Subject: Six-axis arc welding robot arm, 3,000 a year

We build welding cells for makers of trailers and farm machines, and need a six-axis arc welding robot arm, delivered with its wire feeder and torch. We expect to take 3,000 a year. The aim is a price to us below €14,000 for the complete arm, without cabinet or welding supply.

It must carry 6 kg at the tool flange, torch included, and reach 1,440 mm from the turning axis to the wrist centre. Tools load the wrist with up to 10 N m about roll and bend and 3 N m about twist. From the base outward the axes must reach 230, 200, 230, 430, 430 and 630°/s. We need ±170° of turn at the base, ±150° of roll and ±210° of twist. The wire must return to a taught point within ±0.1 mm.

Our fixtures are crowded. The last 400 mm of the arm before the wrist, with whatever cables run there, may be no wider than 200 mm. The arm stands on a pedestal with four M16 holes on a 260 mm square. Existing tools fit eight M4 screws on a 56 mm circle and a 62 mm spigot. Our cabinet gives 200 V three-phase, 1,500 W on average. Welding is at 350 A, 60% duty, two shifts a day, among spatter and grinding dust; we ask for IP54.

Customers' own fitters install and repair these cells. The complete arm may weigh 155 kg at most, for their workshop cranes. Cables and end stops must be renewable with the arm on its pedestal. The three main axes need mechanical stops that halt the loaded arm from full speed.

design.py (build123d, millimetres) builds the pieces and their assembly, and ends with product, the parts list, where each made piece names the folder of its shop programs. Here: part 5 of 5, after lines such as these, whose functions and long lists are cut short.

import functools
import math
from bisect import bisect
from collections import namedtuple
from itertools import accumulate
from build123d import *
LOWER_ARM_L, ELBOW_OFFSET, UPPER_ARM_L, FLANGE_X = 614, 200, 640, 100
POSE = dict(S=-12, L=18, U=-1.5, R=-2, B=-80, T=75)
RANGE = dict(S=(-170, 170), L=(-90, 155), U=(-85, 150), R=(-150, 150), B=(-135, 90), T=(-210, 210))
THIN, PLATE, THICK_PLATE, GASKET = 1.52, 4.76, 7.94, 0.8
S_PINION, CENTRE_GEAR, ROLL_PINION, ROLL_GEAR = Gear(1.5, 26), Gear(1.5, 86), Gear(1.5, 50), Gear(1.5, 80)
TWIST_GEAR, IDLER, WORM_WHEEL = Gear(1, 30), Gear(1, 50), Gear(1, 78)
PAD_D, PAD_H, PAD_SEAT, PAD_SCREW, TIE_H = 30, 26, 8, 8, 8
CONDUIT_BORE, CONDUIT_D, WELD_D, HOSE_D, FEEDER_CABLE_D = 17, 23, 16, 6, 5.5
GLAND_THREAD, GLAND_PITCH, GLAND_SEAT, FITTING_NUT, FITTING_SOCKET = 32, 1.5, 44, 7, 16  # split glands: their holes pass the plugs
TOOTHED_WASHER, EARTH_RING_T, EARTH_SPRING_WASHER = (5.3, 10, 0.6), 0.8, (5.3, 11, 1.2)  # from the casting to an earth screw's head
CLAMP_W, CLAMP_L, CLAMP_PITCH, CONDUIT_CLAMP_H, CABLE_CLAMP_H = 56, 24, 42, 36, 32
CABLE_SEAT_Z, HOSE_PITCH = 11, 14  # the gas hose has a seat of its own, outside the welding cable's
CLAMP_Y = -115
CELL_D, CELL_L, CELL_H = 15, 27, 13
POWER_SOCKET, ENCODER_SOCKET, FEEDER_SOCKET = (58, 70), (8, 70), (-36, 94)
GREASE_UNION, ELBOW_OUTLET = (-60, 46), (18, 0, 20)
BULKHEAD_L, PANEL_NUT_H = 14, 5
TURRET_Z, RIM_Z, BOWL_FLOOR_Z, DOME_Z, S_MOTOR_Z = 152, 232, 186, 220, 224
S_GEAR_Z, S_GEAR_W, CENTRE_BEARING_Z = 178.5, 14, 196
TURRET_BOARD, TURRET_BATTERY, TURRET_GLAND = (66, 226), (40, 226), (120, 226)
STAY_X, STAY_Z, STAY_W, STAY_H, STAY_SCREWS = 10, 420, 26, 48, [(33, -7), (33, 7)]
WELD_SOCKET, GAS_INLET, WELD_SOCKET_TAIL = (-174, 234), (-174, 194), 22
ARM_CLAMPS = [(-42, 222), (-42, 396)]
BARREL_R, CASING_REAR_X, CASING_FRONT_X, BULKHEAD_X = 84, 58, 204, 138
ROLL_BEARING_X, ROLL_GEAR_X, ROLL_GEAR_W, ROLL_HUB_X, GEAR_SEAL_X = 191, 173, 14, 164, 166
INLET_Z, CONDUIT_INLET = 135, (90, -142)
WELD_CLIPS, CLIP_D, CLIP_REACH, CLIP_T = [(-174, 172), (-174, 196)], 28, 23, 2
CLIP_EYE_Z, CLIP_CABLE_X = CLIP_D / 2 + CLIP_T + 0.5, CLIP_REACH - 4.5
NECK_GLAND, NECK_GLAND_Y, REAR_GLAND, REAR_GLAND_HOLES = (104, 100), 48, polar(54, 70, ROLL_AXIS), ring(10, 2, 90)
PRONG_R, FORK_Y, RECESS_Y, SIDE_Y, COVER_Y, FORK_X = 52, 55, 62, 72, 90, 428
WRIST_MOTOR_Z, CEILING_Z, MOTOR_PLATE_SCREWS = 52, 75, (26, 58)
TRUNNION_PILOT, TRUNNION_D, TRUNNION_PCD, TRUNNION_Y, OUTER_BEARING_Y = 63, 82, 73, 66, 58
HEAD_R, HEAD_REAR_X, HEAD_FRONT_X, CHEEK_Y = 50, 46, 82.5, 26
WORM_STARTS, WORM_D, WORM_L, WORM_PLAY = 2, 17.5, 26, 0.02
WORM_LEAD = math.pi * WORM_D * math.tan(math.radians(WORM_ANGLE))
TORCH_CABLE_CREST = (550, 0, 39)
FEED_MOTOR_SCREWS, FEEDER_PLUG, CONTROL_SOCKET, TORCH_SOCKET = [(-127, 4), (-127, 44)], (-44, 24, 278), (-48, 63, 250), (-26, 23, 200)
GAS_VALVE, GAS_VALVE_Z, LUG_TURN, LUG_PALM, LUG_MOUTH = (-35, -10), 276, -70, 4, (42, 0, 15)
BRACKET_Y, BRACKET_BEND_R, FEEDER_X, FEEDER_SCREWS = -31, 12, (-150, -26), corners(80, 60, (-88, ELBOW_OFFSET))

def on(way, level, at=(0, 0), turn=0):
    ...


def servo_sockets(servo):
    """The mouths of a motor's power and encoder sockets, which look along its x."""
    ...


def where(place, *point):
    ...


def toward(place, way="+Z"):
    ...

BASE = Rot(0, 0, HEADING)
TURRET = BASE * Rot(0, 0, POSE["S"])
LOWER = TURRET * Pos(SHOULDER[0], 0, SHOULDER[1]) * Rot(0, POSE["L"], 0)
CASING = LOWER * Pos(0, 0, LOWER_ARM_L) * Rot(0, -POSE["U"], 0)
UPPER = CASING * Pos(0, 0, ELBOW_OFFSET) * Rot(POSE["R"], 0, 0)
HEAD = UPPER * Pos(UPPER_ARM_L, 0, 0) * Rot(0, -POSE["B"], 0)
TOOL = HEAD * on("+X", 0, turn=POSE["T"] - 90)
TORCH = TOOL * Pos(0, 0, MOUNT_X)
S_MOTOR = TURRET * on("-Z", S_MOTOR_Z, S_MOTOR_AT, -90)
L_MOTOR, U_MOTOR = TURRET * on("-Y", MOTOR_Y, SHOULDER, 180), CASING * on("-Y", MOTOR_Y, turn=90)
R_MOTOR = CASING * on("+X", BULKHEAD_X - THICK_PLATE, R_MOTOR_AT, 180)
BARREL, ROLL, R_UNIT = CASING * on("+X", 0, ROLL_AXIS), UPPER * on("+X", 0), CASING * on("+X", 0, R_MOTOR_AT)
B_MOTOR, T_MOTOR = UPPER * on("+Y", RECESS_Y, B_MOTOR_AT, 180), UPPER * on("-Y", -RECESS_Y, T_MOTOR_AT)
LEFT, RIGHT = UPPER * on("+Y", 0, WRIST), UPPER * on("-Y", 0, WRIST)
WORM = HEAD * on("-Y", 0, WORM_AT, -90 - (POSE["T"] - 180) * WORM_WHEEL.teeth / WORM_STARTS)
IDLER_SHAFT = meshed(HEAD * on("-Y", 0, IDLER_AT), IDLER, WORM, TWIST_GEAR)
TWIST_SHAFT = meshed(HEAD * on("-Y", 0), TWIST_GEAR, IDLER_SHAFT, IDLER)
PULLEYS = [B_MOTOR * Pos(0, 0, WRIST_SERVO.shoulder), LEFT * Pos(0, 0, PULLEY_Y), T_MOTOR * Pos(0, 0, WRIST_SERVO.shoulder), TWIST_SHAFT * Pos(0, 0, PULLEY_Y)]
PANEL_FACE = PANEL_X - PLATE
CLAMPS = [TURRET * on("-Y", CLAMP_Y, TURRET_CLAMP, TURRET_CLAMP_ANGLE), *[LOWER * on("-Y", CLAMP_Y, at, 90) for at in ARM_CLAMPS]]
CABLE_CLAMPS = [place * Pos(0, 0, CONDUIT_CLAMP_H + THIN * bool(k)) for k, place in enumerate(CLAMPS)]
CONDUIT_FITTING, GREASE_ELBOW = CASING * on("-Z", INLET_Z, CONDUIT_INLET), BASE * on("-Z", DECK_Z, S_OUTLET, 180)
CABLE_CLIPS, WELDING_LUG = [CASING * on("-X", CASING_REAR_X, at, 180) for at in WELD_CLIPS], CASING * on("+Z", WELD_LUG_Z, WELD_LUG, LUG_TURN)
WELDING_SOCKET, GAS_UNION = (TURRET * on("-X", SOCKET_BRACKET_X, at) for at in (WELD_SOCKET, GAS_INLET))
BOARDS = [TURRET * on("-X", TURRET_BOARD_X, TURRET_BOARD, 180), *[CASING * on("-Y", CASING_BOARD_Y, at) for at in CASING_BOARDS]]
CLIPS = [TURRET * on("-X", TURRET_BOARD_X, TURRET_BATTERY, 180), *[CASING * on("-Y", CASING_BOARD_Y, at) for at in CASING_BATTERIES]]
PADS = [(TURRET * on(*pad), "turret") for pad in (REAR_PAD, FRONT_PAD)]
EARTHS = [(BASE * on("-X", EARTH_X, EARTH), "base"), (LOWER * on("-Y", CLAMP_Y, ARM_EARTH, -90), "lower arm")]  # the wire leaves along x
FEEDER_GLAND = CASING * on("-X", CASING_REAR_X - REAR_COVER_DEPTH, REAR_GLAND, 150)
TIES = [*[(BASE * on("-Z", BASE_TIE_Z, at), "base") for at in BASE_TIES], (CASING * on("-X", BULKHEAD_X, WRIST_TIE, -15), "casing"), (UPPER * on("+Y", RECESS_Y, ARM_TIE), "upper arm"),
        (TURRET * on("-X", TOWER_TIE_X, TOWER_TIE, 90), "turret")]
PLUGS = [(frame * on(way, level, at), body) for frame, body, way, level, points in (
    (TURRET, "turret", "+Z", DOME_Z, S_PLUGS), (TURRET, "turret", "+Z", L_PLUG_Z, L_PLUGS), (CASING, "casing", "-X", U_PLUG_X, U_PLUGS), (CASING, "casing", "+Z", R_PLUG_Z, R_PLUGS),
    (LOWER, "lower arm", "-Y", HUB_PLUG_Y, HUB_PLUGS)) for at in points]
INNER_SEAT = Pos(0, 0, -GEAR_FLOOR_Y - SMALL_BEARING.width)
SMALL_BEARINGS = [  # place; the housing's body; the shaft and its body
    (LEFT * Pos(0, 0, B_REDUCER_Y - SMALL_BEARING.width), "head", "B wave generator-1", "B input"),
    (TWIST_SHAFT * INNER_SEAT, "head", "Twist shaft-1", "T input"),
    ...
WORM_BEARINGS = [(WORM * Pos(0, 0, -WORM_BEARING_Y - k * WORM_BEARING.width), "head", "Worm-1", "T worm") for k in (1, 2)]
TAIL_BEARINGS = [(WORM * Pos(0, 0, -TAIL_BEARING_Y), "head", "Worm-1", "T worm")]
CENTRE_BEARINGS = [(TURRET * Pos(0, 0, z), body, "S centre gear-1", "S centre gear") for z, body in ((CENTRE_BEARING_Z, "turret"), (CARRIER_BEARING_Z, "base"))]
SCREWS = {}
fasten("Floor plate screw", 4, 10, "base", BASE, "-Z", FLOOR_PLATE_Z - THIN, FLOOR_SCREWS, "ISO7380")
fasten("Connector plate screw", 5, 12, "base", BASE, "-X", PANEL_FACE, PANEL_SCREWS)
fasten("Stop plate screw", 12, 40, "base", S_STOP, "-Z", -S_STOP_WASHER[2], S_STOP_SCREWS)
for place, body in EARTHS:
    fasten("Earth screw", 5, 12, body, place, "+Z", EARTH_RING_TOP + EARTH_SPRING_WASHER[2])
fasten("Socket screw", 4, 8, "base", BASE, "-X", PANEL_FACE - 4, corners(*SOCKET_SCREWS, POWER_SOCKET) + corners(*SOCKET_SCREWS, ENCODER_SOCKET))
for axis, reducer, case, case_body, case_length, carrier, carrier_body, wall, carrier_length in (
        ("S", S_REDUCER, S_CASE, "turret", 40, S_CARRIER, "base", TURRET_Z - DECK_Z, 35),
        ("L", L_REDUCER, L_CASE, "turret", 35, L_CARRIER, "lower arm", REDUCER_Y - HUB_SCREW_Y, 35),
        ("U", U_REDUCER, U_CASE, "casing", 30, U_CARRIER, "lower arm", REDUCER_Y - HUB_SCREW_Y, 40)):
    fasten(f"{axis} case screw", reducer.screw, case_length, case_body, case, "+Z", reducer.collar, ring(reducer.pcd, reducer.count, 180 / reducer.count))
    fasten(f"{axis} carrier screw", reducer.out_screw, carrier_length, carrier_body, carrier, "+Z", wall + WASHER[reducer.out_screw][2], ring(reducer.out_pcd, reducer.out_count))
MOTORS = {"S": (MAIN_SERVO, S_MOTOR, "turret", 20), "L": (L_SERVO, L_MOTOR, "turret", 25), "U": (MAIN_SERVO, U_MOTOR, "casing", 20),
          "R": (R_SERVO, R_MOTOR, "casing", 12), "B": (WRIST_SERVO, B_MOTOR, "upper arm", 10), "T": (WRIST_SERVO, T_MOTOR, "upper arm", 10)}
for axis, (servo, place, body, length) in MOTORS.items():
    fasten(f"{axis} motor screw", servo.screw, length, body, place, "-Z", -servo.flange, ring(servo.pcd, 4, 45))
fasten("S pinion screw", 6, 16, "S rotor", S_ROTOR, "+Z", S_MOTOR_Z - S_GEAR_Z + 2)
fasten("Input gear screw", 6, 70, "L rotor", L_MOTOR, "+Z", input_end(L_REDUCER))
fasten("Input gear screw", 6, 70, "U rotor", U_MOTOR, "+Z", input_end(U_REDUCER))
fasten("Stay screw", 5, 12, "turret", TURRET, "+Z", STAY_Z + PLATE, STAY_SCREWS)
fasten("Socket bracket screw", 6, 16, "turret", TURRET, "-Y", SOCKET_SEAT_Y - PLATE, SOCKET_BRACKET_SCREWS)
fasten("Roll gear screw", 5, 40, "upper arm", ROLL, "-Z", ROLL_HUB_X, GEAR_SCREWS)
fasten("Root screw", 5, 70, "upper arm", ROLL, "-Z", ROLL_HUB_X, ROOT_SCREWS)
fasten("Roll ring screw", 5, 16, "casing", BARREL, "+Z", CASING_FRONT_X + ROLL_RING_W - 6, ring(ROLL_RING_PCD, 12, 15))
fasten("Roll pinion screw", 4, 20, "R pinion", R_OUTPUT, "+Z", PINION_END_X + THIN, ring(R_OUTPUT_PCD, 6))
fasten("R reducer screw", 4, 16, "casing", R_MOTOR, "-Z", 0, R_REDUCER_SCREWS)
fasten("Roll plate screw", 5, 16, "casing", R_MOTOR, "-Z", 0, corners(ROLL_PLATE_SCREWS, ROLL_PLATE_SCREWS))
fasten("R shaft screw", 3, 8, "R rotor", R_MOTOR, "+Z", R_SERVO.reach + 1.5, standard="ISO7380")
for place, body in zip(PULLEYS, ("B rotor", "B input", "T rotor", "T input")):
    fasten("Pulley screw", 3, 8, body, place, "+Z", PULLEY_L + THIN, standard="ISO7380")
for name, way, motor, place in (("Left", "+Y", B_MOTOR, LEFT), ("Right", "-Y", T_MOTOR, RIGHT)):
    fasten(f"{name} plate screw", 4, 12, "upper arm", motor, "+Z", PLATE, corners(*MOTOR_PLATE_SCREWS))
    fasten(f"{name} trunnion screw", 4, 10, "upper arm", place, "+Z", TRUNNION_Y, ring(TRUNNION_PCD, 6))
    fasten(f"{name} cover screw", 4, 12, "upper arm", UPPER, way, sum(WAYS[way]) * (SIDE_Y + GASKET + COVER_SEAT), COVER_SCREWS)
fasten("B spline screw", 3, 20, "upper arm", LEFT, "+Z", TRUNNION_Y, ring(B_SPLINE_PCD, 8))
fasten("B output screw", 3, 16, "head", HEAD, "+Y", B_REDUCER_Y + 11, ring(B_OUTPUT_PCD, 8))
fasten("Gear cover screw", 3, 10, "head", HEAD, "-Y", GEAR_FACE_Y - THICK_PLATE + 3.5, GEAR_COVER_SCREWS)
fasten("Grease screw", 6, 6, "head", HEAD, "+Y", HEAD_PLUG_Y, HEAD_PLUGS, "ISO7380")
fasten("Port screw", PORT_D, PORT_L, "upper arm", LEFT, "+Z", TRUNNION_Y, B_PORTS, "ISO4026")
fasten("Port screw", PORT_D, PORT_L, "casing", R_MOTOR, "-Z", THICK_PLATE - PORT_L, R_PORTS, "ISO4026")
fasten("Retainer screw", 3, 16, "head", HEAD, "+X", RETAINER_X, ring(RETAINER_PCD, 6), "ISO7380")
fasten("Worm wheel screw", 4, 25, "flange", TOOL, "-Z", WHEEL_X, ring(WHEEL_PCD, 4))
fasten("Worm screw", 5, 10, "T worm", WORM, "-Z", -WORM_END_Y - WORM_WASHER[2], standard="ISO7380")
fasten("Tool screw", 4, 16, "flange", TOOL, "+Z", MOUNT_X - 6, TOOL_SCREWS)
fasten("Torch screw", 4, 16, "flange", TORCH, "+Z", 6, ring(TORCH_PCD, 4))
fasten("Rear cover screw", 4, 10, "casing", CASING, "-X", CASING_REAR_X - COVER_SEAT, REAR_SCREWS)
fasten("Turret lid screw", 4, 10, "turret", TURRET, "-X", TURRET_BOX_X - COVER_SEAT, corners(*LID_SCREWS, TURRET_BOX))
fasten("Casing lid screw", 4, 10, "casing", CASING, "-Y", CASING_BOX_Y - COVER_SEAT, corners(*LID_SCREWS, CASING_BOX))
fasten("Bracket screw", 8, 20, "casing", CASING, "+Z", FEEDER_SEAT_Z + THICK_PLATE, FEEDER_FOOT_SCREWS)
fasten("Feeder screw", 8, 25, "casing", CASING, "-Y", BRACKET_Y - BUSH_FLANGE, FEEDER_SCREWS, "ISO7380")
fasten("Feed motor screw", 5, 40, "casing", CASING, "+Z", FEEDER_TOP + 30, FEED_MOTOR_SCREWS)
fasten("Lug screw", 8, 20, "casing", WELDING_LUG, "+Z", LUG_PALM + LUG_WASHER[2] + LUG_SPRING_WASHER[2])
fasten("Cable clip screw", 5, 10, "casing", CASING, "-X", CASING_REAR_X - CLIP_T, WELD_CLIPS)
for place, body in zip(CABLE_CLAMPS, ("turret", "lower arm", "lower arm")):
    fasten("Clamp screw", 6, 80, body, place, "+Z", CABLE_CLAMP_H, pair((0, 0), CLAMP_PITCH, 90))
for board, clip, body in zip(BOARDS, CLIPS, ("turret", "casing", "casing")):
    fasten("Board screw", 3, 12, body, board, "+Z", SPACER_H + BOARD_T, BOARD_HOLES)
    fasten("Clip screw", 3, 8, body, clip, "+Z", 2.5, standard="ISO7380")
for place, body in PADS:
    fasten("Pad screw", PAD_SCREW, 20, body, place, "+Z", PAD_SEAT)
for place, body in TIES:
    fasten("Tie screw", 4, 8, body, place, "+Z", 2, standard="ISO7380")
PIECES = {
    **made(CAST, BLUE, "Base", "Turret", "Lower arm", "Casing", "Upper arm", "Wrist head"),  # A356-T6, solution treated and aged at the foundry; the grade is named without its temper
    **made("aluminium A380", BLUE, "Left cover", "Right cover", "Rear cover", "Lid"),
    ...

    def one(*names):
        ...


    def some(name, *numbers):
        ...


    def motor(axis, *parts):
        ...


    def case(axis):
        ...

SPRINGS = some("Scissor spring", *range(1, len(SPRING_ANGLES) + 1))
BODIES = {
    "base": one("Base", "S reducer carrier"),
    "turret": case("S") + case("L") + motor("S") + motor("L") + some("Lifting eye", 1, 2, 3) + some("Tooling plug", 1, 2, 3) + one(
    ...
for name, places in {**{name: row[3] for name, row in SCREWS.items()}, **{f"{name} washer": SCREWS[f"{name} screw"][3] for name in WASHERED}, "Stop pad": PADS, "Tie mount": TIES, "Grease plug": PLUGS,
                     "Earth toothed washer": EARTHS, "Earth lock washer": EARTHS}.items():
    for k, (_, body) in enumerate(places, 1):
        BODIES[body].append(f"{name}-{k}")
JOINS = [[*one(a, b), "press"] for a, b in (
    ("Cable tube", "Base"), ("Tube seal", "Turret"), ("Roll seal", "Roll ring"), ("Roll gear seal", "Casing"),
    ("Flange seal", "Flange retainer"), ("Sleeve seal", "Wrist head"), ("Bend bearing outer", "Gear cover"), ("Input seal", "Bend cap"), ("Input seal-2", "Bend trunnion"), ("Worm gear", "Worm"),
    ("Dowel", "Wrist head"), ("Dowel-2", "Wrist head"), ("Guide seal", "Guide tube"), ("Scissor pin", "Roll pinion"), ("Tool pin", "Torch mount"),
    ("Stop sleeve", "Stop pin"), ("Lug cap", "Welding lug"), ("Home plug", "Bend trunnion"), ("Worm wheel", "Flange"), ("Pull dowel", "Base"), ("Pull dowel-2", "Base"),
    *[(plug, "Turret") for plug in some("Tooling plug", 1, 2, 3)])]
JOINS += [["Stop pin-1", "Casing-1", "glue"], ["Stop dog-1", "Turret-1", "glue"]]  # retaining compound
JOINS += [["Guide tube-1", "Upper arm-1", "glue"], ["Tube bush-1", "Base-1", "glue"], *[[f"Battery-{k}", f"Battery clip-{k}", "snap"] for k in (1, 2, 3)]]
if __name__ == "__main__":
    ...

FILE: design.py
    for role, bearings in (("Small", SMALL_BEARINGS), ("Worm", WORM_BEARINGS), ("Tail", TAIL_BEARINGS), ("Centre", CENTRE_BEARINGS)):  # each is pressed on its shaft, and then slides into its housing
        for k, (_, housing_body, shaft, shaft_body) in enumerate(bearings, 1):
            BODIES[housing_body].append(f"{role} bearing outer-{k}")
            BODIES[shaft_body].append(f"{role} bearing inner-{k}")
            JOINS.append([f"{role} bearing inner-{k}", shaft, "press"])

    def hinge(name, fixed, moves, place, way="+Z"):
        return {"name": name, "type": "hinge", "on": fixed, "moves": moves, "at": where(place), "axis": toward(place, way),
                **({"range": [end - POSE[name] for end in RANGE[name]]} if name in RANGE else {})}

    def geared(follows, drive, ratio, *between, **more):
        return {"follows": follows, "drive": drive, "ratio": ratio, "between": one(*between), **more}

    # ---- Order of assembly
    def put(place, way, travel, *names, **more):
        return {"put": [name if name[0] == "@" else one(name)[0] for name in names], "from": toward(place, way), "travel": travel, **more}

    def first(*names):
        return {"put": one(*names)}

    def group(name, *steps):
        return {"group": name, "steps": list(steps)}

    def drive_in(name, *numbers, past=0):
        *_, length, places = SCREWS[name]
        numbers = numbers or range(1, len(places) + 1)
        return put(places[numbers[0] - 1][0], "+Z", length + 2 + past, *some(name, *numbers))

    def rings(role, k=1):
        return f"{role} bearing inner-{k}", f"{role} bearing outer-{k}"

    def with_bearings(name, shaft, place, role, low, high):
        return group(name, first(shaft), put(place, "-Z", 15, *rings(role, low)), put(place, "+Z", 30, *rings(role, high)))

    def on_washers(name):
        places = SCREWS[f"{name} screw"][3]
        return put(places[0][0], "+Z", 20, *some(f"{name} washer", *range(1, len(places) + 1))), drive_in(f"{name} screw")

    def whole(axis):
        return motor(axis, "stator", "rotor", "brake", "encoder")

    def main_drive(axis, place, k):
        return [put(place, "+Z", 90, *case(axis), f"{axis} reducer carrier"), drive_in(f"{axis} case screw"),
                group(f"{axis} motor", first(*whole(axis)), put(place, "+Z", 50, f"{axis} input gear"), drive_in("Input gear screw", k)),
                put(place, "-Z", 160, f"@{axis} motor"), drive_in(f"{axis} motor screw")]

    def wrist_drive(axis, side, place, k):
        return [group(f"{axis} motor", first(*whole(axis)), put(place, "+Z", 30, f"Motor plate-{k}"), drive_in(f"{axis} motor screw"), put(place, "+Z", 20, f"Pulley-{2 * k - 1}")),
                put(place, "+Z", 130, f"@{axis} motor"), drive_in(f"{side} plate screw"), put(place, "+Z", 25, f"Pulley spacer-{k}"),
                put(PULLEYS[2 * k - 1], "+X", 10, f"Key-{k}"), put(place, "+Z", 25, f"Pulley-{2 * k}"), put(place, "+Z", 25, f"{axis} belt"),
                put(place, "+Z", 15, *some("Pulley flange", 2 * k - 1, 2 * k)), drive_in("Pulley screw", 2 * k - 1, 2 * k)]

    def board_steps(k):
        place = BOARDS[k - 1]
        return [put(place, "+Z", 50, *some("Board spacer", 2 * k - 1, 2 * k), f"Battery clip-{k}"), drive_in("Clip screw", k), put(place, "+Z", 50, f"Encoder board-{k}"),
                drive_in("Board screw", 2 * k - 1, 2 * k), put(place, "+Z", 50, f"Battery-{k}")]

    def screwed_on(name, screw, places, *numbers):
        return [step for k in numbers for step in (put(places[k - 1][0], "+Z", 30, f"{name}-{k}"), drive_in(screw, k))]

    def plugs(*numbers):
        return put(PLUGS[numbers[0] - 1][0], "+Z", 20, *some("Grease plug", *numbers))

    def earthed(k):
        return *[put(EARTHS[k - 1][0], "+Z", 15, f"Earth {kind} washer-{k}") for kind in ("toothed", "lock")], drive_in("Earth screw", k)

    ORDER = [
        first("Base"), put(BASE, "+Z", 100, "Cable tube"), put(BASE, "-Z", 70, "Tube bush"),
        put(BASE, "-Z", 160, "Stop plate"), put(BASE, "-X", 65, "Pull dowel", "Pull dowel-2"), put(BASE, "-X", 15, *some("Stop plate washer", 1, 2)), drive_in("Stop plate screw"),
        *screwed_on("Tie mount", "Tie screw", TIES, 1, 2), *earthed(1),
        with_bearings("centre gear", "S centre gear", TURRET, "Centre", 2, 1),
        group("turret", first("Turret"), put(TURRET, "-Z", 85, "Stop dog"), put(TURRET, "-Z", 80, "Tube seal"), put(TURRET, "-Z", 70, "@centre gear"),
              put(TURRET, "-Z", 40, *case("S"), "S reducer carrier"), drive_in("S case screw"), put(TURRET, "+Z", 12, *some("Tooling plug", 1, 2, 3)),
              *screwed_on("Stop pad", "Pad screw", PADS, 1, 2), *screwed_on("Tie mount", "Tie screw", TIES, 5), plugs(1, 2), plugs(3, 4),
              put(TURRET, "+Z", 30, *some("Lifting eye", 1, 2, 3)), put(TURRET, "+Z", 60, "Harness stay"), drive_in("Stay screw")),
        put(BASE, "+Z", 160, "@turret"), *on_washers("S carrier"), put(BASE, "-Z", 70, "Grease elbow"),
        group("S motor", first(*whole("S")), put(S_MOTOR, "+Z", 50, "Turret pinion"), put(S_MOTOR, "+Z", 10, "S pinion washer"), drive_in("S pinion screw")),
        put(S_MOTOR, "-Z", 200, "@S motor"), drive_in("S motor screw"),

        *main_drive("L", L_MOTOR, 1), put(LOWER, "-Y", 150, "Lower arm"), *on_washers("L carrier"),
        group("casing", first("Casing"), *main_drive("U", U_MOTOR, 2), put(CASING, "-Y", 60, "Stop pin"), put(CASING, "-Y", 60, "Stop sleeve"), plugs(5, 6), plugs(7, 8),
              put(BARREL, "+Z", 50, "Roll gear seal"),
              group("roll shaft", first("Roll shaft"), put(ROLL, "-Z", 30, *rings("Roll")), put(ROLL, "-Z", 30, "Roll gear"), drive_in("Roll gear screw")),
              put(BARREL, "+Z", 60, "@roll shaft"), put(BARREL, "+Z", 30, "Roll ring"), drive_in("Roll ring screw"), put(BARREL, "+Z", 20, "Roll seal")),
        put(LOWER, "+Y", 170, "@casing"), *on_washers("U carrier"), plugs(9, 10), *earthed(2),
        group("flange", first("Flange"), put(TOOL, "-Z", 45, *rings("Flange")), put(TOOL, "-Z", 35, "Worm wheel"), drive_in("Worm wheel screw")),
        group("gear cover", first("Gear cover"), put(HEAD, "-Y", 15, *rings("Bend"))),
        group("worm", first("Worm"), *[put(WORM, "-Z", 20, *rings("Worm", k)) for k in (1, 2)], put(WORM, "-Z", 10, "Worm washer"), drive_in("Worm screw")),
        with_bearings("idler", "Idler", IDLER_SHAFT, "Small", 3, 4), with_bearings("bend input", "B wave generator", LEFT, "Small", 1, 5), with_bearings("twist input", "Twist shaft", RIGHT, "Small", 2, 6),
        group("head", first("Wrist head"), put(HEAD, "+X", 50, "Mouth bush"), put(HEAD, "+X", 45, "Sleeve seal"),
              put(HEAD, "+X", 50, "@flange"), put(HEAD, "+X", 30, "Flange retainer"), drive_in("Retainer screw"), put(HEAD, "+X", 20, "Flange seal"),
              put(WORM, "-Z", 30, "Worm cartridge"), put(WORM, "-Z", 100, "@worm", lead=WORM_LEAD, at=where(WORM)), put(WORM, "+Z", 25, *rings("Tail")), put(WORM, "+X", 8, "Key-3"),
              put(WORM, "+Z", 20, "Worm gear"), put(WORM, "-Z", 15, "Worm plug"), put(WORM, "-Z", 15, "Cartridge nut"), put(HEAD, "-Y", 30, "@idler"), put(HEAD, "-Y", 20, "Dowel", "Dowel-2"),
              put(HEAD, "-Y", 20, "@gear cover"), drive_in("Gear cover screw"), drive_in("Grease screw"), put(HEAD, "+Y", 30, "B flexspline", "B circular spline"), drive_in("B output screw")),
        group("bend cap", first("Bend cap"), put(LEFT, "+Z", 10, "Input seal"), drive_in("Port screw", 1, 2)),
        group("bend trunnion", first("Bend trunnion"), put(RIGHT, "+Z", 14, "Input seal-2", "Home plug")),
        group("wrist unit", first("Upper arm"), put(UPPER, "-X", 80, "Guide tube"), put(UPPER, "+X", 160, "@head"),
              put(LEFT, "+Z", 60, "@bend input"), put(LEFT, "+Z", 40, "@bend cap"), drive_in("B spline screw"), drive_in("Left trunnion screw"),
              put(RIGHT, "+Z", 60, "@twist input"), put(RIGHT, "+Z", 45, "@bend trunnion"), drive_in("Right trunnion screw"),
              *wrist_drive("B", "Left", B_MOTOR, 1), *wrist_drive("T", "Right", T_MOTOR, 2), *screwed_on("Tie mount", "Tie screw", TIES, 4)),
        put(UPPER, "+X", 210, "@wrist unit"), drive_in("Root screw"), *screwed_on("Tie mount", "Tie screw", TIES, 3),
        group("roll drive", first(*whole("R")), put(R_MOTOR, "+Z", 30, "Roll plate"), drive_in("R motor screw"), put(R_MOTOR, "+Z", 20, "R wave generator"), put(R_MOTOR, "+Z", 10, "R shaft washer"),
              drive_in("R shaft screw"), put(R_MOTOR, "+Z", 30, "R circular spline", "R flexspline"), drive_in("R reducer screw", past=90), drive_in("Port screw", 3, 4), put(R_MOTOR, "+Z", 15, "Roll pinion"),
              put(R_MOTOR, "+Z", 15, *SPRINGS), put(R_MOTOR, "+Z", 15, "Scissor gear"), put(R_MOTOR, "+Z", 10, "Scissor retainer"), drive_in("Roll pinion screw"), put(R_MOTOR, "+Z", 15, "Scissor pin")),
        put(R_MOTOR, "-Z", 150, "@roll drive"), drive_in("Roll plate screw"),
        *board_steps(1), *board_steps(2), *board_steps(3),
        group("connector plate", first("Connector plate"), put(BASE, "-X", 25, "Cabinet socket", "Cabinet socket-2", "Feeder socket", "Grease union"), drive_in("Socket screw"),
              put(BASE, "+X", 20, "Feeder socket nut", "Grease union nut")),
        put(BASE, "-X", 30, "@connector plate"), drive_in("Connector plate screw"),
        put(CASING, "-Z", 12, "Conduit fitting"), put(CASING, "+Y", 20, "Cable bushing"), put(TURRET, "-X", 20, "Cable bushing-2"),
        put(CASING, "-X", 35, "Rear cover"), drive_in("Rear cover screw"), put(CASING, "-X", 15, "Feeder gland"), put(CASING, "-X", 15, "Guide seal"),
        put(CASING, "+Z", 20, "Feeder bracket"), drive_in("Bracket screw"), put(CASING, "-Y", 15, *some("Feeder bush", 1, 2, 3, 4)), put(CASING, "+Y", 20, "Feeder insulator"),
        put(CASING, "+Y", 60, "Feeder"), drive_in("Feeder screw"), put(CASING, "+Z", 20, "Feed motor"), drive_in("Feed motor screw"),
        group("socket bracket", first("Socket bracket"), put(TURRET, "-X", 45, "Welding socket", "Gas union"), put(TURRET, "+X", 40, "Welding socket nut", "Gas union nut")),
        put(TURRET, "-Y", 30, "@socket bracket"), drive_in("Socket bracket screw"),
        put(CASING, "+Z", 60, "Welding lug"), put(CASING, "+Z", 30, "Lug washer"), put(CASING, "+Z", 30, "Lug lock washer"), drive_in("Lug screw"), put(CASING, "+Z", 15, "Lug cap"),
        put(LOWER, "-Y", 40, *some("Conduit clamp", 1, 2, 3)), put(LOWER, "-Y", 50, "Cable cover"), put(LOWER, "-Y", 30, *some("Cable clamp", 1, 2, 3)), drive_in("Clamp screw"),
        put(CASING, "-X", 20, *some("Cable clip", 1, 2)), drive_in("Cable clip screw"),
        put(BASE, "-Z", 20, "Floor plate"), drive_in("Floor plate screw"), put(TURRET, "-X", 20, "Lid"), drive_in("Turret lid screw"), put(CASING, "-Y", 20, "Lid-2"), drive_in("Casing lid screw"),
        put(UPPER, "+Y", 25, "Gasket"), put(UPPER, "+Y", 25, "Left cover"), drive_in("Left cover screw"), put(UPPER, "-Y", 25, "Gasket-2"), put(UPPER, "-Y", 25, "Right cover"), drive_in("Right cover screw"),
        group("torch mount", first("Torch mount"), put(TOOL, "+Z", 30, "Tool pin")),
        put(TOOL, "+Z", 15, "@torch mount"), drive_in("Tool screw"), put(TOOL, "+Z", 20, "Shock sensor"), drive_in("Torch screw"),
        put(TOOL, "+Z", 20, "Torch body", "Torch collar", "Torch neck", "Gas nozzle", "Contact tip")]

    # ---- Wiring. Fuses, drivers, brake relays, contactors and the stop circuit that cuts the drives are in the controller's cabinet.
    # Rail                       Source, through                       Loads, and the way to them
    # 200 V three-phase          six servo drivers, Cabinet socket-1   S, U 4.4 A; L 8.5 A; R 1.3 A (Main); B, T 0.9 A (Main, Wrist)
    # 24 V, 2.5 A                six brake outputs, Cabinet socket-1   one brake in each motor, beside its phases
    # 5 V, 0.6 A, serial pairs   encoder inputs, Cabinet socket-2      a screened trunk to each board (Main); a screened lead to each encoder; each board joins the screens to its casting
    # 3.6 V back-up              Battery-1 to -3                       two encoders each, through their board
    # 24 V, 6.5 A                welding supply, Feeder socket-1       feed motor 4.4 A, gas valve 0.3 A (Main, Feeder); pull rolls 1.5 A, shock sensor loop (Main, Feeder, Torch)
    # Protective earth           cabinet, Cabinet socket-1             Earth screw-1 in the base, from the leading contact; -2 on the lower arm; each motor, and through its bare flange the link that holds it
    # 350 A at 60% duty, gas     Welding socket-1, Gas union-1         feeder (Weld, all in free air), then the torch cable; the return is through the work
    # The supply's welding cable and gas hose belong to the cell, and hang in a free loop to the turret.
    def end(copy, by, place, at, out="+X", row="+Y", **more):
        return {"on": copy, "by": by, "at": where(place, *at), "out": toward(place, out), "row": toward(place, row), **more}

    def hold(place, at, along, **how):
        return {**how, "at": where(place, *at), "along": toward(place, along)}

    def led(place, *points):
        return [where(place, *point) for point in points]

    def covered(cover, *via):
        return {"via": list(via), "cover": cover}

    def socket(k, ref):
        return {"board": f"Encoder board-{k}", "ref": ref, "keyed": f"sleeve marked {k}-{ref}"}

    def panel_end(copy, by, at, **more):
        return end("Connector plate-1", by, BASE, (PANEL_FACE + BULKHEAD_L, *at), drawn=copy, **more)

    def motor_end(axis, part, exit=None):
        servo, place, *_ = MOTORS[axis]
        signal = part == "encoder"
        plug = (("Micro-Fit 2x3", "JST PH 7"), ("M17 6", "M12 8"))[servo.square >= 100][signal]
        return end(motor(axis, part)[0], plug, place, servo_sockets(servo)[signal], row="+Z" if exit else "+Y", keyed=f"sleeve marked {axis}", **({"exit": toward(place, exit)} if exit else {}))

    PHASES = dict(S=("0.75 mm2", 4.4), L=("2.5 mm2", 8.5), U=("0.75 mm2", 4.4), R=("AWG22", 1.3), B=("AWG24", 0.9), T=("AWG24", 0.9))

    def motor_wires(axis, source, source_pin, target, target_pin=1):
        gauge, amps = PHASES[axis]
        cores = [("U", gauge, "red", amps), ("V", gauge, "white", amps), ("W", gauge, "blue", amps), ("PE", gauge, "green-yellow", 0), ("BRAKE+", "AWG24", "orange", 0.4), ("BRAKE-", "AWG24", "black", 0.4)]
        return [[f"{axis}_{net}", f"{source}.{source_pin + k}", f"{target}.{target_pin + k}", f"{size} {colour} {'PTFE' if size[0] == 'A' else 'flex'} 600 V", load] for k, (net, size, colour, load) in enumerate(cores)]

    def encoder_cores(channel):
        cores = [("+5V", "red", 0.1), ("0V", "black", 0.1), (f"{channel}+", "blue", 0.02), (f"{channel}-", "white", 0.02), ("BAT", "orange", 0.001), ("0V", "brown", 0.001), ("SCREEN", "grey", 0)]
        return [[net, str(pin), str(pin), colour, amps] for pin, (net, colour, amps) in enumerate(cores, 1)]

    def encoder_cable(channel, source, target):
        return {"kind": "3x2x0.08 screened robot cable with drain wire", "d": 3.2, "from": source, "to": target, "cores": encoder_cores(channel)}

    def trunk(k):
        cores = [("+5V", "red", 0.2), ("0V", "black", 0.2), ("A+", "blue", 0.02), ("A-", "white", 0.02), ("B+", "green", 0.02), ("B-", "yellow", 0.02), ("SCREEN", "grey", 0)]
        return {"kind": "3x2x0.14 screened robot cable with drain wire", "d": 4, "from": "encoders", "to": f"board {k}",
                "cores": [[net, str(len(cores) * (k - 1) + pin), str(pin), colour, amps] for pin, (net, colour, amps) in enumerate(cores, 1)]}

    def encoder_lead(axis, k, channel, length, points, exit=None):
        return {"name": f"{axis} encoder", "after": "Battery-3", "ends": {"board": socket(k, {"A": "J2", "B": "J3"}[channel]), "encoder": motor_end(axis, "encoder", exit)},
                "runs": [["board", length, *points, "encoder"]], "cables": [encoder_cable(channel, "board", "encoder")]}

    def battery_lead(k):
        return {"name": f"Battery {k}", "after": f"Battery-{k}", "ends": {"cell": end(f"Battery-{k}", "lead", CLIPS[k - 1], (0, CELL_L / 2, CELL_H), "+Y", "+X", pitch=2), "board": socket(k, "J4")},
                "runs": [["cell", 45, *led(CLIPS[k - 1], (-3, 21, 19), (-10, 13, 27)), "board"]],
                "wires": [["CELL", "cell.1", "board.1", "AWG26 red", 0.001], ["0V", "cell.2", "board.2", "AWG26 black", 0.001]]}

    def arm_runs(clamp, y, shoulder, elbow, bow, *onward):
        """Three stretches: from the turret's clamp past the shoulder, up the lower arm, and past the elbow to the casing. The slack bows outward."""
        low, middle, high = (f"{clamp} {k}" for k in (1, 2, 3))
        return ([low, shoulder, *led(LOWER, (22 + bow, y - bow, -70), (14 + bow, y - bow, 40)), middle], [middle, ARM_CLAMPS[1][1] - ARM_CLAMPS[0][1], high],
                [high, elbow, *led(LOWER, (-44, y - bow / 2, LOWER_ARM_L - 100), (-18, y - bow, LOWER_ARM_L + 6)), *onward])

    def closed_by(copy, place, at, along):
        """A clamp that closes round a harness which lies there already."""
        return hold(place, at, along, by=copy, after=copy)

    def arm_holds(name, clamp, places, z):
        return {f"{name} {k}": closed_by(f"{clamp}-{k}", place, (0, 0, z), "+X") for k, place in enumerate(places, 1)}

    def weld_holds(outward):
        return {**arm_holds("clamp", "Cable clamp", CABLE_CLAMPS, CABLE_SEAT_Z + outward),
                **{f"clip {k}": closed_by(f"Cable clip-{k}", place, (CLIP_CABLE_X + outward, 0, CLIP_EYE_Z), "+Y") for k, place in enumerate(CABLE_CLIPS, 1)}}

    def weld_runs(outward):
        y = CLAMP_Y - CONDUIT_CLAMP_H - THIN - CABLE_SEAT_Z - outward
        return arm_runs("clamp", y, 505, 435, 35, where(CASING, 40, -193 - outward, 130), "clip 1", WELD_CLIPS[1][1] - WELD_CLIPS[0][1], "clip 2")

    def inline(plug, mate, at, out):
        return {"by": plug, "mates": mate, "body": "casing", "at": where(CASING, *at), "out": toward(CASING, out), "row": toward(CASING, "+X")}

    # The wires rise untied in a loose spatter sleeve for 420 mm along the S axis: 170 degrees twist each by 405 degrees a metre, and the thickest, the 4 mm trunks, bear 450.
    STAY_TIE_Z, CONDUIT_Y = STAY_Z + 46, CLAMP_Y - CONDUIT_CLAMP_H / 2
    WRIST_PLUG, FEEDER_LEAD_PLUG = (117, -78, ELBOW_OFFSET + 43), (88, -76, ELBOW_OFFSET + 50)
    THROUGH_NECK = [(NECK_GLAND[0], y, NECK_GLAND[1]) for y in (20, 70)]
    INTO_BOX = [(x, *TURRET_GLAND) for x in (-120, -158)]
    TORCH_CORES = [("SHOCK+", "yellow", 0.02), ("SHOCK-", "brown", 0.02), ("PULL+", "white", 1.5), ("PULL-", "blue", 1.5)]
    FEED_CORES, CONTROL_CORES = [("FEED+", "red", 4.4), ("FEED-", "black", 4.4)], [*TORCH_CORES, ("VALVE+", "violet", 0.3), ("VALVE-", "grey", 0.3)]
    # Outside the castings every wire lies in a closed sleeve of silicone-coated glass, and over shoulder and elbow in corrugated PA12 conduit, which the wires fill by 40%.
    CONDUIT = f"conduit {CONDUIT_BORE}"
    MAIN = {
        "name": "Main", "after": "@connector plate",
        "ends": {"power": panel_end("Cabinet socket-1", "heavy-duty 42", POWER_SOCKET, amps=10), "encoders": panel_end("Cabinet socket-2", "heavy-duty 42", ENCODER_SOCKET, amps=10, keyed="coding pins"),
                 "feed": panel_end("Feeder socket-1", "M23 9", FEEDER_SOCKET), **{f"board {k}": socket(k, "J1") for k in (1, 2, 3)},
                 "S": motor_end("S", "brake", "-Y"), "L": motor_end("L", "brake", "+Y"), "U": motor_end("U", "brake", "-Y"), "R": motor_end("R", "brake"),
                 "wrist": inline("Micro-Fit 2x6", "Wrist.power", WRIST_PLUG, "-Y"), "feeder": inline("Micro-Fit 2x4", "Feeder.supply", FEEDER_LEAD_PLUG, "-Y"),
                 **{f"earth {k}": end(f"Earth screw-{k}", "ring M5", place, (0, 0, TOOTHED_WASHER[2]), row="+Z") for k, (place, _) in enumerate(EARTHS, 1)}},
        "holds": {"base": hold(TIES[0][0], (0, 0, TIE_H + 9), "+X", tie="Tie mount-1"), "stay": hold(TURRET, (0, 0, STAY_TIE_Z), "+Z", tie="Harness stay-1"),
                  "tower": hold(TIES[4][0], (0, 0, TIE_H + 9), "+X", tie="Tie mount-5"), **arm_holds("clamp", "Conduit clamp", CLAMPS, CONDUIT_CLAMP_H / 2),
                  "inlet": closed_by("Conduit fitting-1", CONDUIT_FITTING, (0, 0, FITTING_NUT + FITTING_SOCKET / 2), "-Z"),
                  "casing": hold(CASING, (*CONDUIT_INLET, INLET_Z + 14), "+Z", body="casing")},
        "runs": [["power", 160, *led(BASE, (-165, 30, 34)), "base"], ["encoders", 155, *led(BASE, (-165, 8, 34)), "base"], ["feed", 175, *led(BASE, (-165, -8, 38)), "base"],
                 ["power", 165, *led(BASE, (-196, 30, 100), (-206, -20, 110)), "earth 1"],
                 covered("sleeve", "base", 532, *led(BASE, (-60, 6, 20), (-20, 2, 30), (0, 0, 66), (0, 0, 220)), "stay"),
                 covered("sleeve", "stay", 255, *led(TURRET, (4, 14, 500), (14, 50, 503), (26, 66, 462), (36, 30, 400)), "tower"),
                 covered("sleeve", "tower", 305, *led(TURRET, (42, 28, 304), (50, 76, 296), (30, 116, 314)), "S"),
                 covered("sleeve", "tower", 280, *led(TURRET, (44, 30, 312), (52, 84, 316), (64, 140, 350)), "L"),
                 ["tower", 390, *led(TURRET, (36, 20, 300), (10, 80, 256), (-60, 116, 232), *INTO_BOX, (-180, 106, 232)), "board 1"],
                 covered("sleeve", "tower", 345, *led(TURRET, (34, -14, 305), (0, -42, 280), (-48, -54, 270), (-62, -100, 260), (-30, CONDUIT_Y, 250)), "clamp 1"),
                 *[covered(cover, *via) for cover, via in zip((CONDUIT, "sleeve", CONDUIT), arm_runs("clamp", CONDUIT_Y, 450, 385, 5, where(CONDUIT_FITTING, 0, 0, 57), "inlet"))],
                 ["clamp 2", 85, "earth 2"], ["inlet", 29, "casing"],
                 ["casing", 70, *led(CASING, (80, -158, 180)), "R"], ["inlet", 106, *led(CASING, (87, -148, 165), (100, -154, 185)), "board 2"], ["casing", 115, *led(CASING, (94, -148, 212)), "board 3"],
                 ["casing", 145, *led(CASING, (104, -142, 200), (116, -124, 240)), "wrist"],
                 covered("sleeve", "casing", 385, *led(CASING, (84, -115, 158), (82, -55, 150), (92, -14, 120), *THROUGH_NECK, (92, 116, 88)), "U"),
                 ["casing", 150, *led(CASING, (90, -142, 200), (88, -126, 244)), "feeder"]],
        "wires": [*[wire for k, axis in enumerate("SLUR") for wire in motor_wires(axis, "power", 6 * k + 1, axis)], *motor_wires("B", "power", 25, "wrist"), *motor_wires("T", "power", 31, "wrist", 7),
                  ["PE", "power.PE", "earth 1.1", "2.5 mm2 green-yellow flex 600 V", 0], ["ARM_PE", "power.38", "earth 2.1", "1.5 mm2 green-yellow flex 600 V", 0],
                  *[[net, f"feed.{k}", f"feeder.{k}", f"AWG{18 if amps > 2 else 24} {colour} flex", amps] for k, (net, colour, amps) in enumerate(CONTROL_CORES + FEED_CORES, 1)]],
        "cables": [trunk(k) for k in (1, 2, 3)]}
    FEEDER_LEADS = {
        "name": "Feeder", "after": "Battery-3",
        "ends": {"supply": inline("Micro-Fit 2x4", "Main.feeder", FEEDER_LEAD_PLUG, "+Y"),
                 "motor": end("Feed motor-1", "M12 power 4", CASING, FEEDER_PLUG, row="+Z", after="Feed motor screw-1", exit=toward(CASING, "+Y")),
                 "control": end("Feeder-1", "M12 8", CASING, CONTROL_SOCKET, "+Y", "+Z", after="Feed motor screw-1", exit=toward(CASING, "+X"))},
        "holds": {f"gland {k}": closed_by("Feeder gland-1", FEEDER_GLAND, (*at, 0), "+Z") for k, at in enumerate(REAR_GLAND_HOLES, 1)},
        "runs": [["supply", 115, "gland 1", 180, *led(CASING, (14, 40, 275), (10, 85, 290), (-15, 85, 282)), "motor"], ["supply", 120, "gland 2", 135, *led(CASING, (12, 40, 244), (14, 74, 246)), "control"]],
        "cables": [{"kind": "2x0.75 PUR cable", "d": FEEDER_CABLE_D, "from": "supply", "to": "motor",
                    "cores": [[net, str(len(CONTROL_CORES) + k), str(2 * k - 1), colour, amps] for k, (net, colour, amps) in enumerate(FEED_CORES, 1)]},
                   {"kind": "6x0.25 PUR cable", "d": FEEDER_CABLE_D, "from": "supply", "to": "control",
                    "cores": [[net, str(pin), str(pin), colour, amps] for pin, (net, colour, amps) in enumerate(CONTROL_CORES, 1)]}]}
    # 350 A at 60% duty is 271 A without end: 18 W a metre, which warms the sleeve by about 28 K.
    WELD = {
        "name": "Weld", "after": "Cable cover-1",
        "ends": {"terminal": end("Welding socket-1", "screw", WELDING_SOCKET, (0, 0, -BULKHEAD_L - WELD_SOCKET_TAIL), "-Z", amps=400, mm2=95), "lug": end("Welding lug-1", "mould", WELDING_LUG, LUG_MOUTH)},
        "holds": weld_holds(0),
        "runs": [["terminal", 116, "clamp 1"], *[covered("sleeve", *via) for via in weld_runs(0)], covered("sleeve", "clip 2", 200, *led(CASING, (32, -160, 250), (20, -95, 244)), "lug")],
        "wires": [["WELD", "terminal.1", "lug.1", "95 mm2 black silicone flex", 271]]}
    GAS = {
        "name": "Gas", "after": "Cable cover-1",
        "ends": {"union": end("Gas union-1", "fitting", GAS_UNION, (0, 0, -BULKHEAD_L), "-Z"), "valve": end("Feeder-1", "fitting", CASING * on("+Z", GAS_VALVE_Z, GAS_VALVE, -55), (8, 0, 0))},
        "holds": weld_holds(HOSE_PITCH),
        "runs": [["union", 165, "clamp 1"], *weld_runs(HOSE_PITCH), ["clip 2", 262, *led(CASING, (38, -180, 266), (16, -90, 278)), "valve"]],
        "cables": [{"kind": "black PTFE hose 6x4", "d": HOSE_D, "from": "union", "to": "valve"}]}
    WRIST_HARNESS = {
        "name": "Wrist", "after": "Battery-3",
        "ends": {"power": inline("Micro-Fit 2x6", "Main.wrist", WRIST_PLUG, "+Y"),
                 "B board": socket(3, "J2"), "T board": socket(3, "J3"), **{axis + name: motor_end(axis, part) for axis in "BT" for name, part in (("", "brake"), (" encoder", "encoder"))}},
        "holds": {"casing": hold(TIES[2][0], (0, 0, TIE_H + 3.5), "+X", tie="Tie mount-3"), "arm": hold(TIES[3][0], (0, 0, TIE_H + 3.5), "+X", tie="Tie mount-4"),
                  "motors": hold(UPPER, (342, 53, WRIST_MOTOR_Z), "-Y", body="upper arm")},
        "runs": [["power", 60, "casing"],
                 *[[f"{axis} board", 218, *led(CASING, (x - 14, -181, 222), (x - 28, -160, 238), (x - 22, -100, 250), (127, -60, 252)), "casing"] for axis, x in (("B", 140), ("T", 149))],
                 covered("braid", "casing", 315, *led(CASING, (128, 16, 244), (160, 22, 224), (205, -16, 229)),
                         *led(UPPER, (246, 0, 33), (263, 20, 44), (268, 64, 38)), "arm", 66, *led(UPPER, (334, 74, 38)), "motors"),
                 ["motors", 74, "B"], ["motors", 57, *led(UPPER, (338, 24, WRIST_MOTOR_Z + 7)), "T"], ["motors", 103, "B encoder"], ["motors", 34, "T encoder"]],
        "wires": [*motor_wires("B", "power", 1, "B"), *motor_wires("T", "power", 7, "T")],
        "cables": [encoder_cable("A", "B board", "B encoder"), encoder_cable("B", "T board", "T encoder")]}
    TORCH_LEAD = {
        "name": "Torch", "after": "Torch screw-1",
        "ends": {"feeder": end("Feeder-1", "M8 4", CASING, TORCH_SOCKET), "sensor": end("Shock sensor-1", "lead", TORCH, (16, 0, -3), "-Z", pitch=1)},
        "runs": [covered("sleeve", "feeder", 765, *led(UPPER, (60, 18, 0), (440, 18, 0), (600, 18, -4)), *led(HEAD, (60, 18, 0)), "sensor")],
        "cables": [{"kind": "4x0.25 robot cable", "d": 3.8, "from": "feeder", "to": "sensor", "cores": [[net, str(pin), str(pin), colour, amps] for pin, (net, colour, amps) in enumerate(TORCH_CORES, 1)]}]}
    GREASE_HOSE = {
        "name": "S grease outlet", "after": "@connector plate",
        "ends": {"reducer": end("Grease elbow-1", "fitting", GREASE_ELBOW, ELBOW_OUTLET), "plate": end("Grease union-1", "fitting", BASE, (PANEL_FACE + BULKHEAD_L, *GREASE_UNION))},
        "holds": {"base": hold(TIES[1][0], (0, 0, TIE_H + 4), "+X", tie="Tie mount-2")},
        "runs": [["plate", 150, "base", 55, "reducer"]], "cables": [{"kind": "PU hose 8x6", "d": 8, "from": "reducer", "to": "plate"}]}
    HARNESSES = [
        MAIN, FEEDER_LEADS, WELD, GAS, WRIST_HARNESS, TORCH_LEAD, GREASE_HOSE, *[battery_lead(k) for k in (1, 2, 3)],
        encoder_lead("S", 1, "A", 430, led(TURRET, (-184, 96, 220), *INTO_BOX[::-1], (-60, 112, 226), (0, 110, 270), (-6, 98, 340)), "-Y"),
        encoder_lead("L", 1, "B", 545, led(TURRET, (-184, 92, 214), *INTO_BOX[::-1], (-50, 112, 222), (40, 112, 270), (84, 140, 358), (91, 196, 380)), "+Y"),
        encoder_lead("U", 2, "A", 485, led(CASING, (126, -174, 164), (112, -150, 152), (116, -100, 149), (116, -50, 142), (110, -12, 114), *THROUGH_NECK, (90, 146, 76)), "-Y"),
        encoder_lead("R", 2, "B", 232, led(CASING, (132, -181, 172), (102, -174, 200), (88, -150, 224), (68, -136, 229), (54, -143, 214)))]

    # The arm welds a round seam of 260 mm with the torch at 45 degrees: S, L, U, R, B and T at each eighth of the way.
    SEAM = [(-37, 18, -45, 50, -64, 140), (-26, 28, -22, 19, -65, 105), (-19, 36, -6, 7, -67, 70), (-11, 42, 5, 2, -68, 35), (-4, 45, 10, 0, -69, 0),
            (4, 43, 6, -2, -68, -35), (11, 37, -5, -7, -67, -70), (18, 28, -21, -18, -66, -105), (29, 19, -45, -50, -65, -140)]

    def move_to(angles, seconds, **more):
        return {"move": {axis: angle - POSE[axis] for axis, angle in zip(POSE, angles)}, "seconds": seconds, **more}

    def passing(body, place, at, along):
        return [body, where(place, *at), toward(place, along)]

    product = {
        "name": "Six-axis hollow-arm arc welding robot",
        "yearly": 3000,
        "pieces": PIECES,
        "bodies": BODIES,
        "joins": JOINS,
        "joints": [
            hinge("S", "base", "turret", TURRET * Pos(0, 0, TURRET_Z)), hinge("L", "turret", "lower arm", LOWER, "+Y"), hinge("U", "lower arm", "casing", CASING, "-Y"),
            hinge("R", "casing", "upper arm", ROLL * Pos(0, 0, CASING_FRONT_X)), hinge("B", "upper arm", "head", HEAD, "-Y"), hinge("T", "head", "flange", TOOL * Pos(0, 0, HEAD_FRONT_X)),
            *[hinge(name, fixed, name, place) for name, fixed, place in (
                ("S centre gear", "turret", TURRET * Pos(0, 0, CENTRE_BEARING_Z)), ("R pinion", "casing", R_UNIT * Pos(0, 0, ROLL_GEAR_X)), ("B input", "upper arm", LEFT * Pos(0, 0, OUTER_BEARING_Y)),
                ("T worm", "head", WORM), ("T idler", "head", IDLER_SHAFT * INNER_SEAT), ("T input", "head", TWIST_SHAFT * INNER_SEAT))],
            *[hinge(f"{axis} rotor", body, f"{axis} rotor", place) for axis, (_, place, body, _) in MOTORS.items()]],
        "couples": [
            geared("S centre gear", "S", -32.54, "S centre gear", "S reducer carrier", unit=True),
            geared("S rotor", "S centre gear", CENTRE_GEAR.teeth / S_PINION.teeth, "Turret pinion", "S centre gear"),
            geared("L rotor", "L", -121, "L input gear", "L reducer carrier", unit=True),
            geared("U rotor", "U", -108, "U input gear", "U reducer carrier", unit=True),
            geared("R pinion", "R", -ROLL_GEAR.teeth / ROLL_PINION.teeth, "Roll pinion", "Roll gear"),
            geared("R rotor", "R pinion", -50, "R wave generator", "R flexspline", unit=True),
            geared("B input", "B", 80, "B wave generator", "B flexspline", unit=True),
            {"follows": "B rotor", "drive": "B input", "between": ["Pulley-1", "Pulley-2"], "belt": "B belt-1"},
            geared("T worm", "T", -WORM_WHEEL.teeth / WORM_STARTS, "Worm", "Worm wheel"),
            geared("T idler", "T worm", -TWIST_GEAR.teeth / IDLER.teeth, "Idler", "Worm gear"),
            geared("T input", "T idler", -IDLER.teeth / TWIST_GEAR.teeth, "Twist shaft", "Idler"),
            # The T motor also turns one for one with B, which its drive's "with" says
            {"follows": "T rotor", "drive": "T input", "between": ["Pulley-3", "Pulley-4"], "belt": "T belt-1"}],
        # Motor torque x ratio x efficiency (0.8 cycloidal, 0.65 strain wave, 0.6 worm), within what the reducer bears.
        "drives": [{"joint": axis, "by": motor(axis, "stator", "rotor"), "rated": rated, "peak": peak, "speed": speed, "brake": True, **({"with": "B"} if axis == "T" else {})}
                   for axis, rated, peak, speed in (("S", 215, 650, 230), ("L", 600, 1500, 200), ("U", 220, 610, 230), ("R", 24, 54, 430), ("B", 15, 29, 430), ("T", 7, 20, 630))],
        "tools": [{"on": "Flange-1", "at": where(TOOL, 0, 0, FLANGE_X), "payload_kg": 6}],
        "harnesses": HARNESSES,
        "order": ORDER,
        "cables": [
            # The torch's ready-made cable in its coated guard spring: wire liner, current and gas, drawn as one
            {"d": 26, "finish": "black rubber", "through": [passing("casing", BARREL, (0, 0, 0), "+Z"), *[passing("upper arm", UPPER, at, "+X") for at in ((FORK_X, 0, 0), TORCH_CABLE_CREST)],
                                                            passing("head", HEAD, (70, 0, 0), "+X"), passing("flange", TORCH, (0, 0, 0), "+Z")]},
            # The conduit that brings the welding wire; the drum belongs to the cell, so it ends on the floor
            {"d": 10, "finish": "black rubber", "through": [passing("casing", BARREL, (0, 0, FEEDER_X[0] - 26), "-Z"), passing("base", BASE, (-520, 40, 335), "-Z"), passing("base", BASE, (-720, 40, 6), "-X")]}],
        "show": [move_to(SEAM[0], 1.2), *[move_to(angles, 0.5, steady=True) for angles in SEAM[1:]], move_to(POSE.values(), 1.2)],
        "stands": False,
        "mounted": ["Base-1"],  # the pedestal and its four anchor screws belong to the cell
        # 130 kg for the arm, and an estimated 9 kg for feeder, bracket and torch.
        "spec": {"grams": 139000, "volts": 200, "watts": 1500, "mates": [["Flange-1", "PCD 56"], ["Base-1", "holes 260"]]},
    }
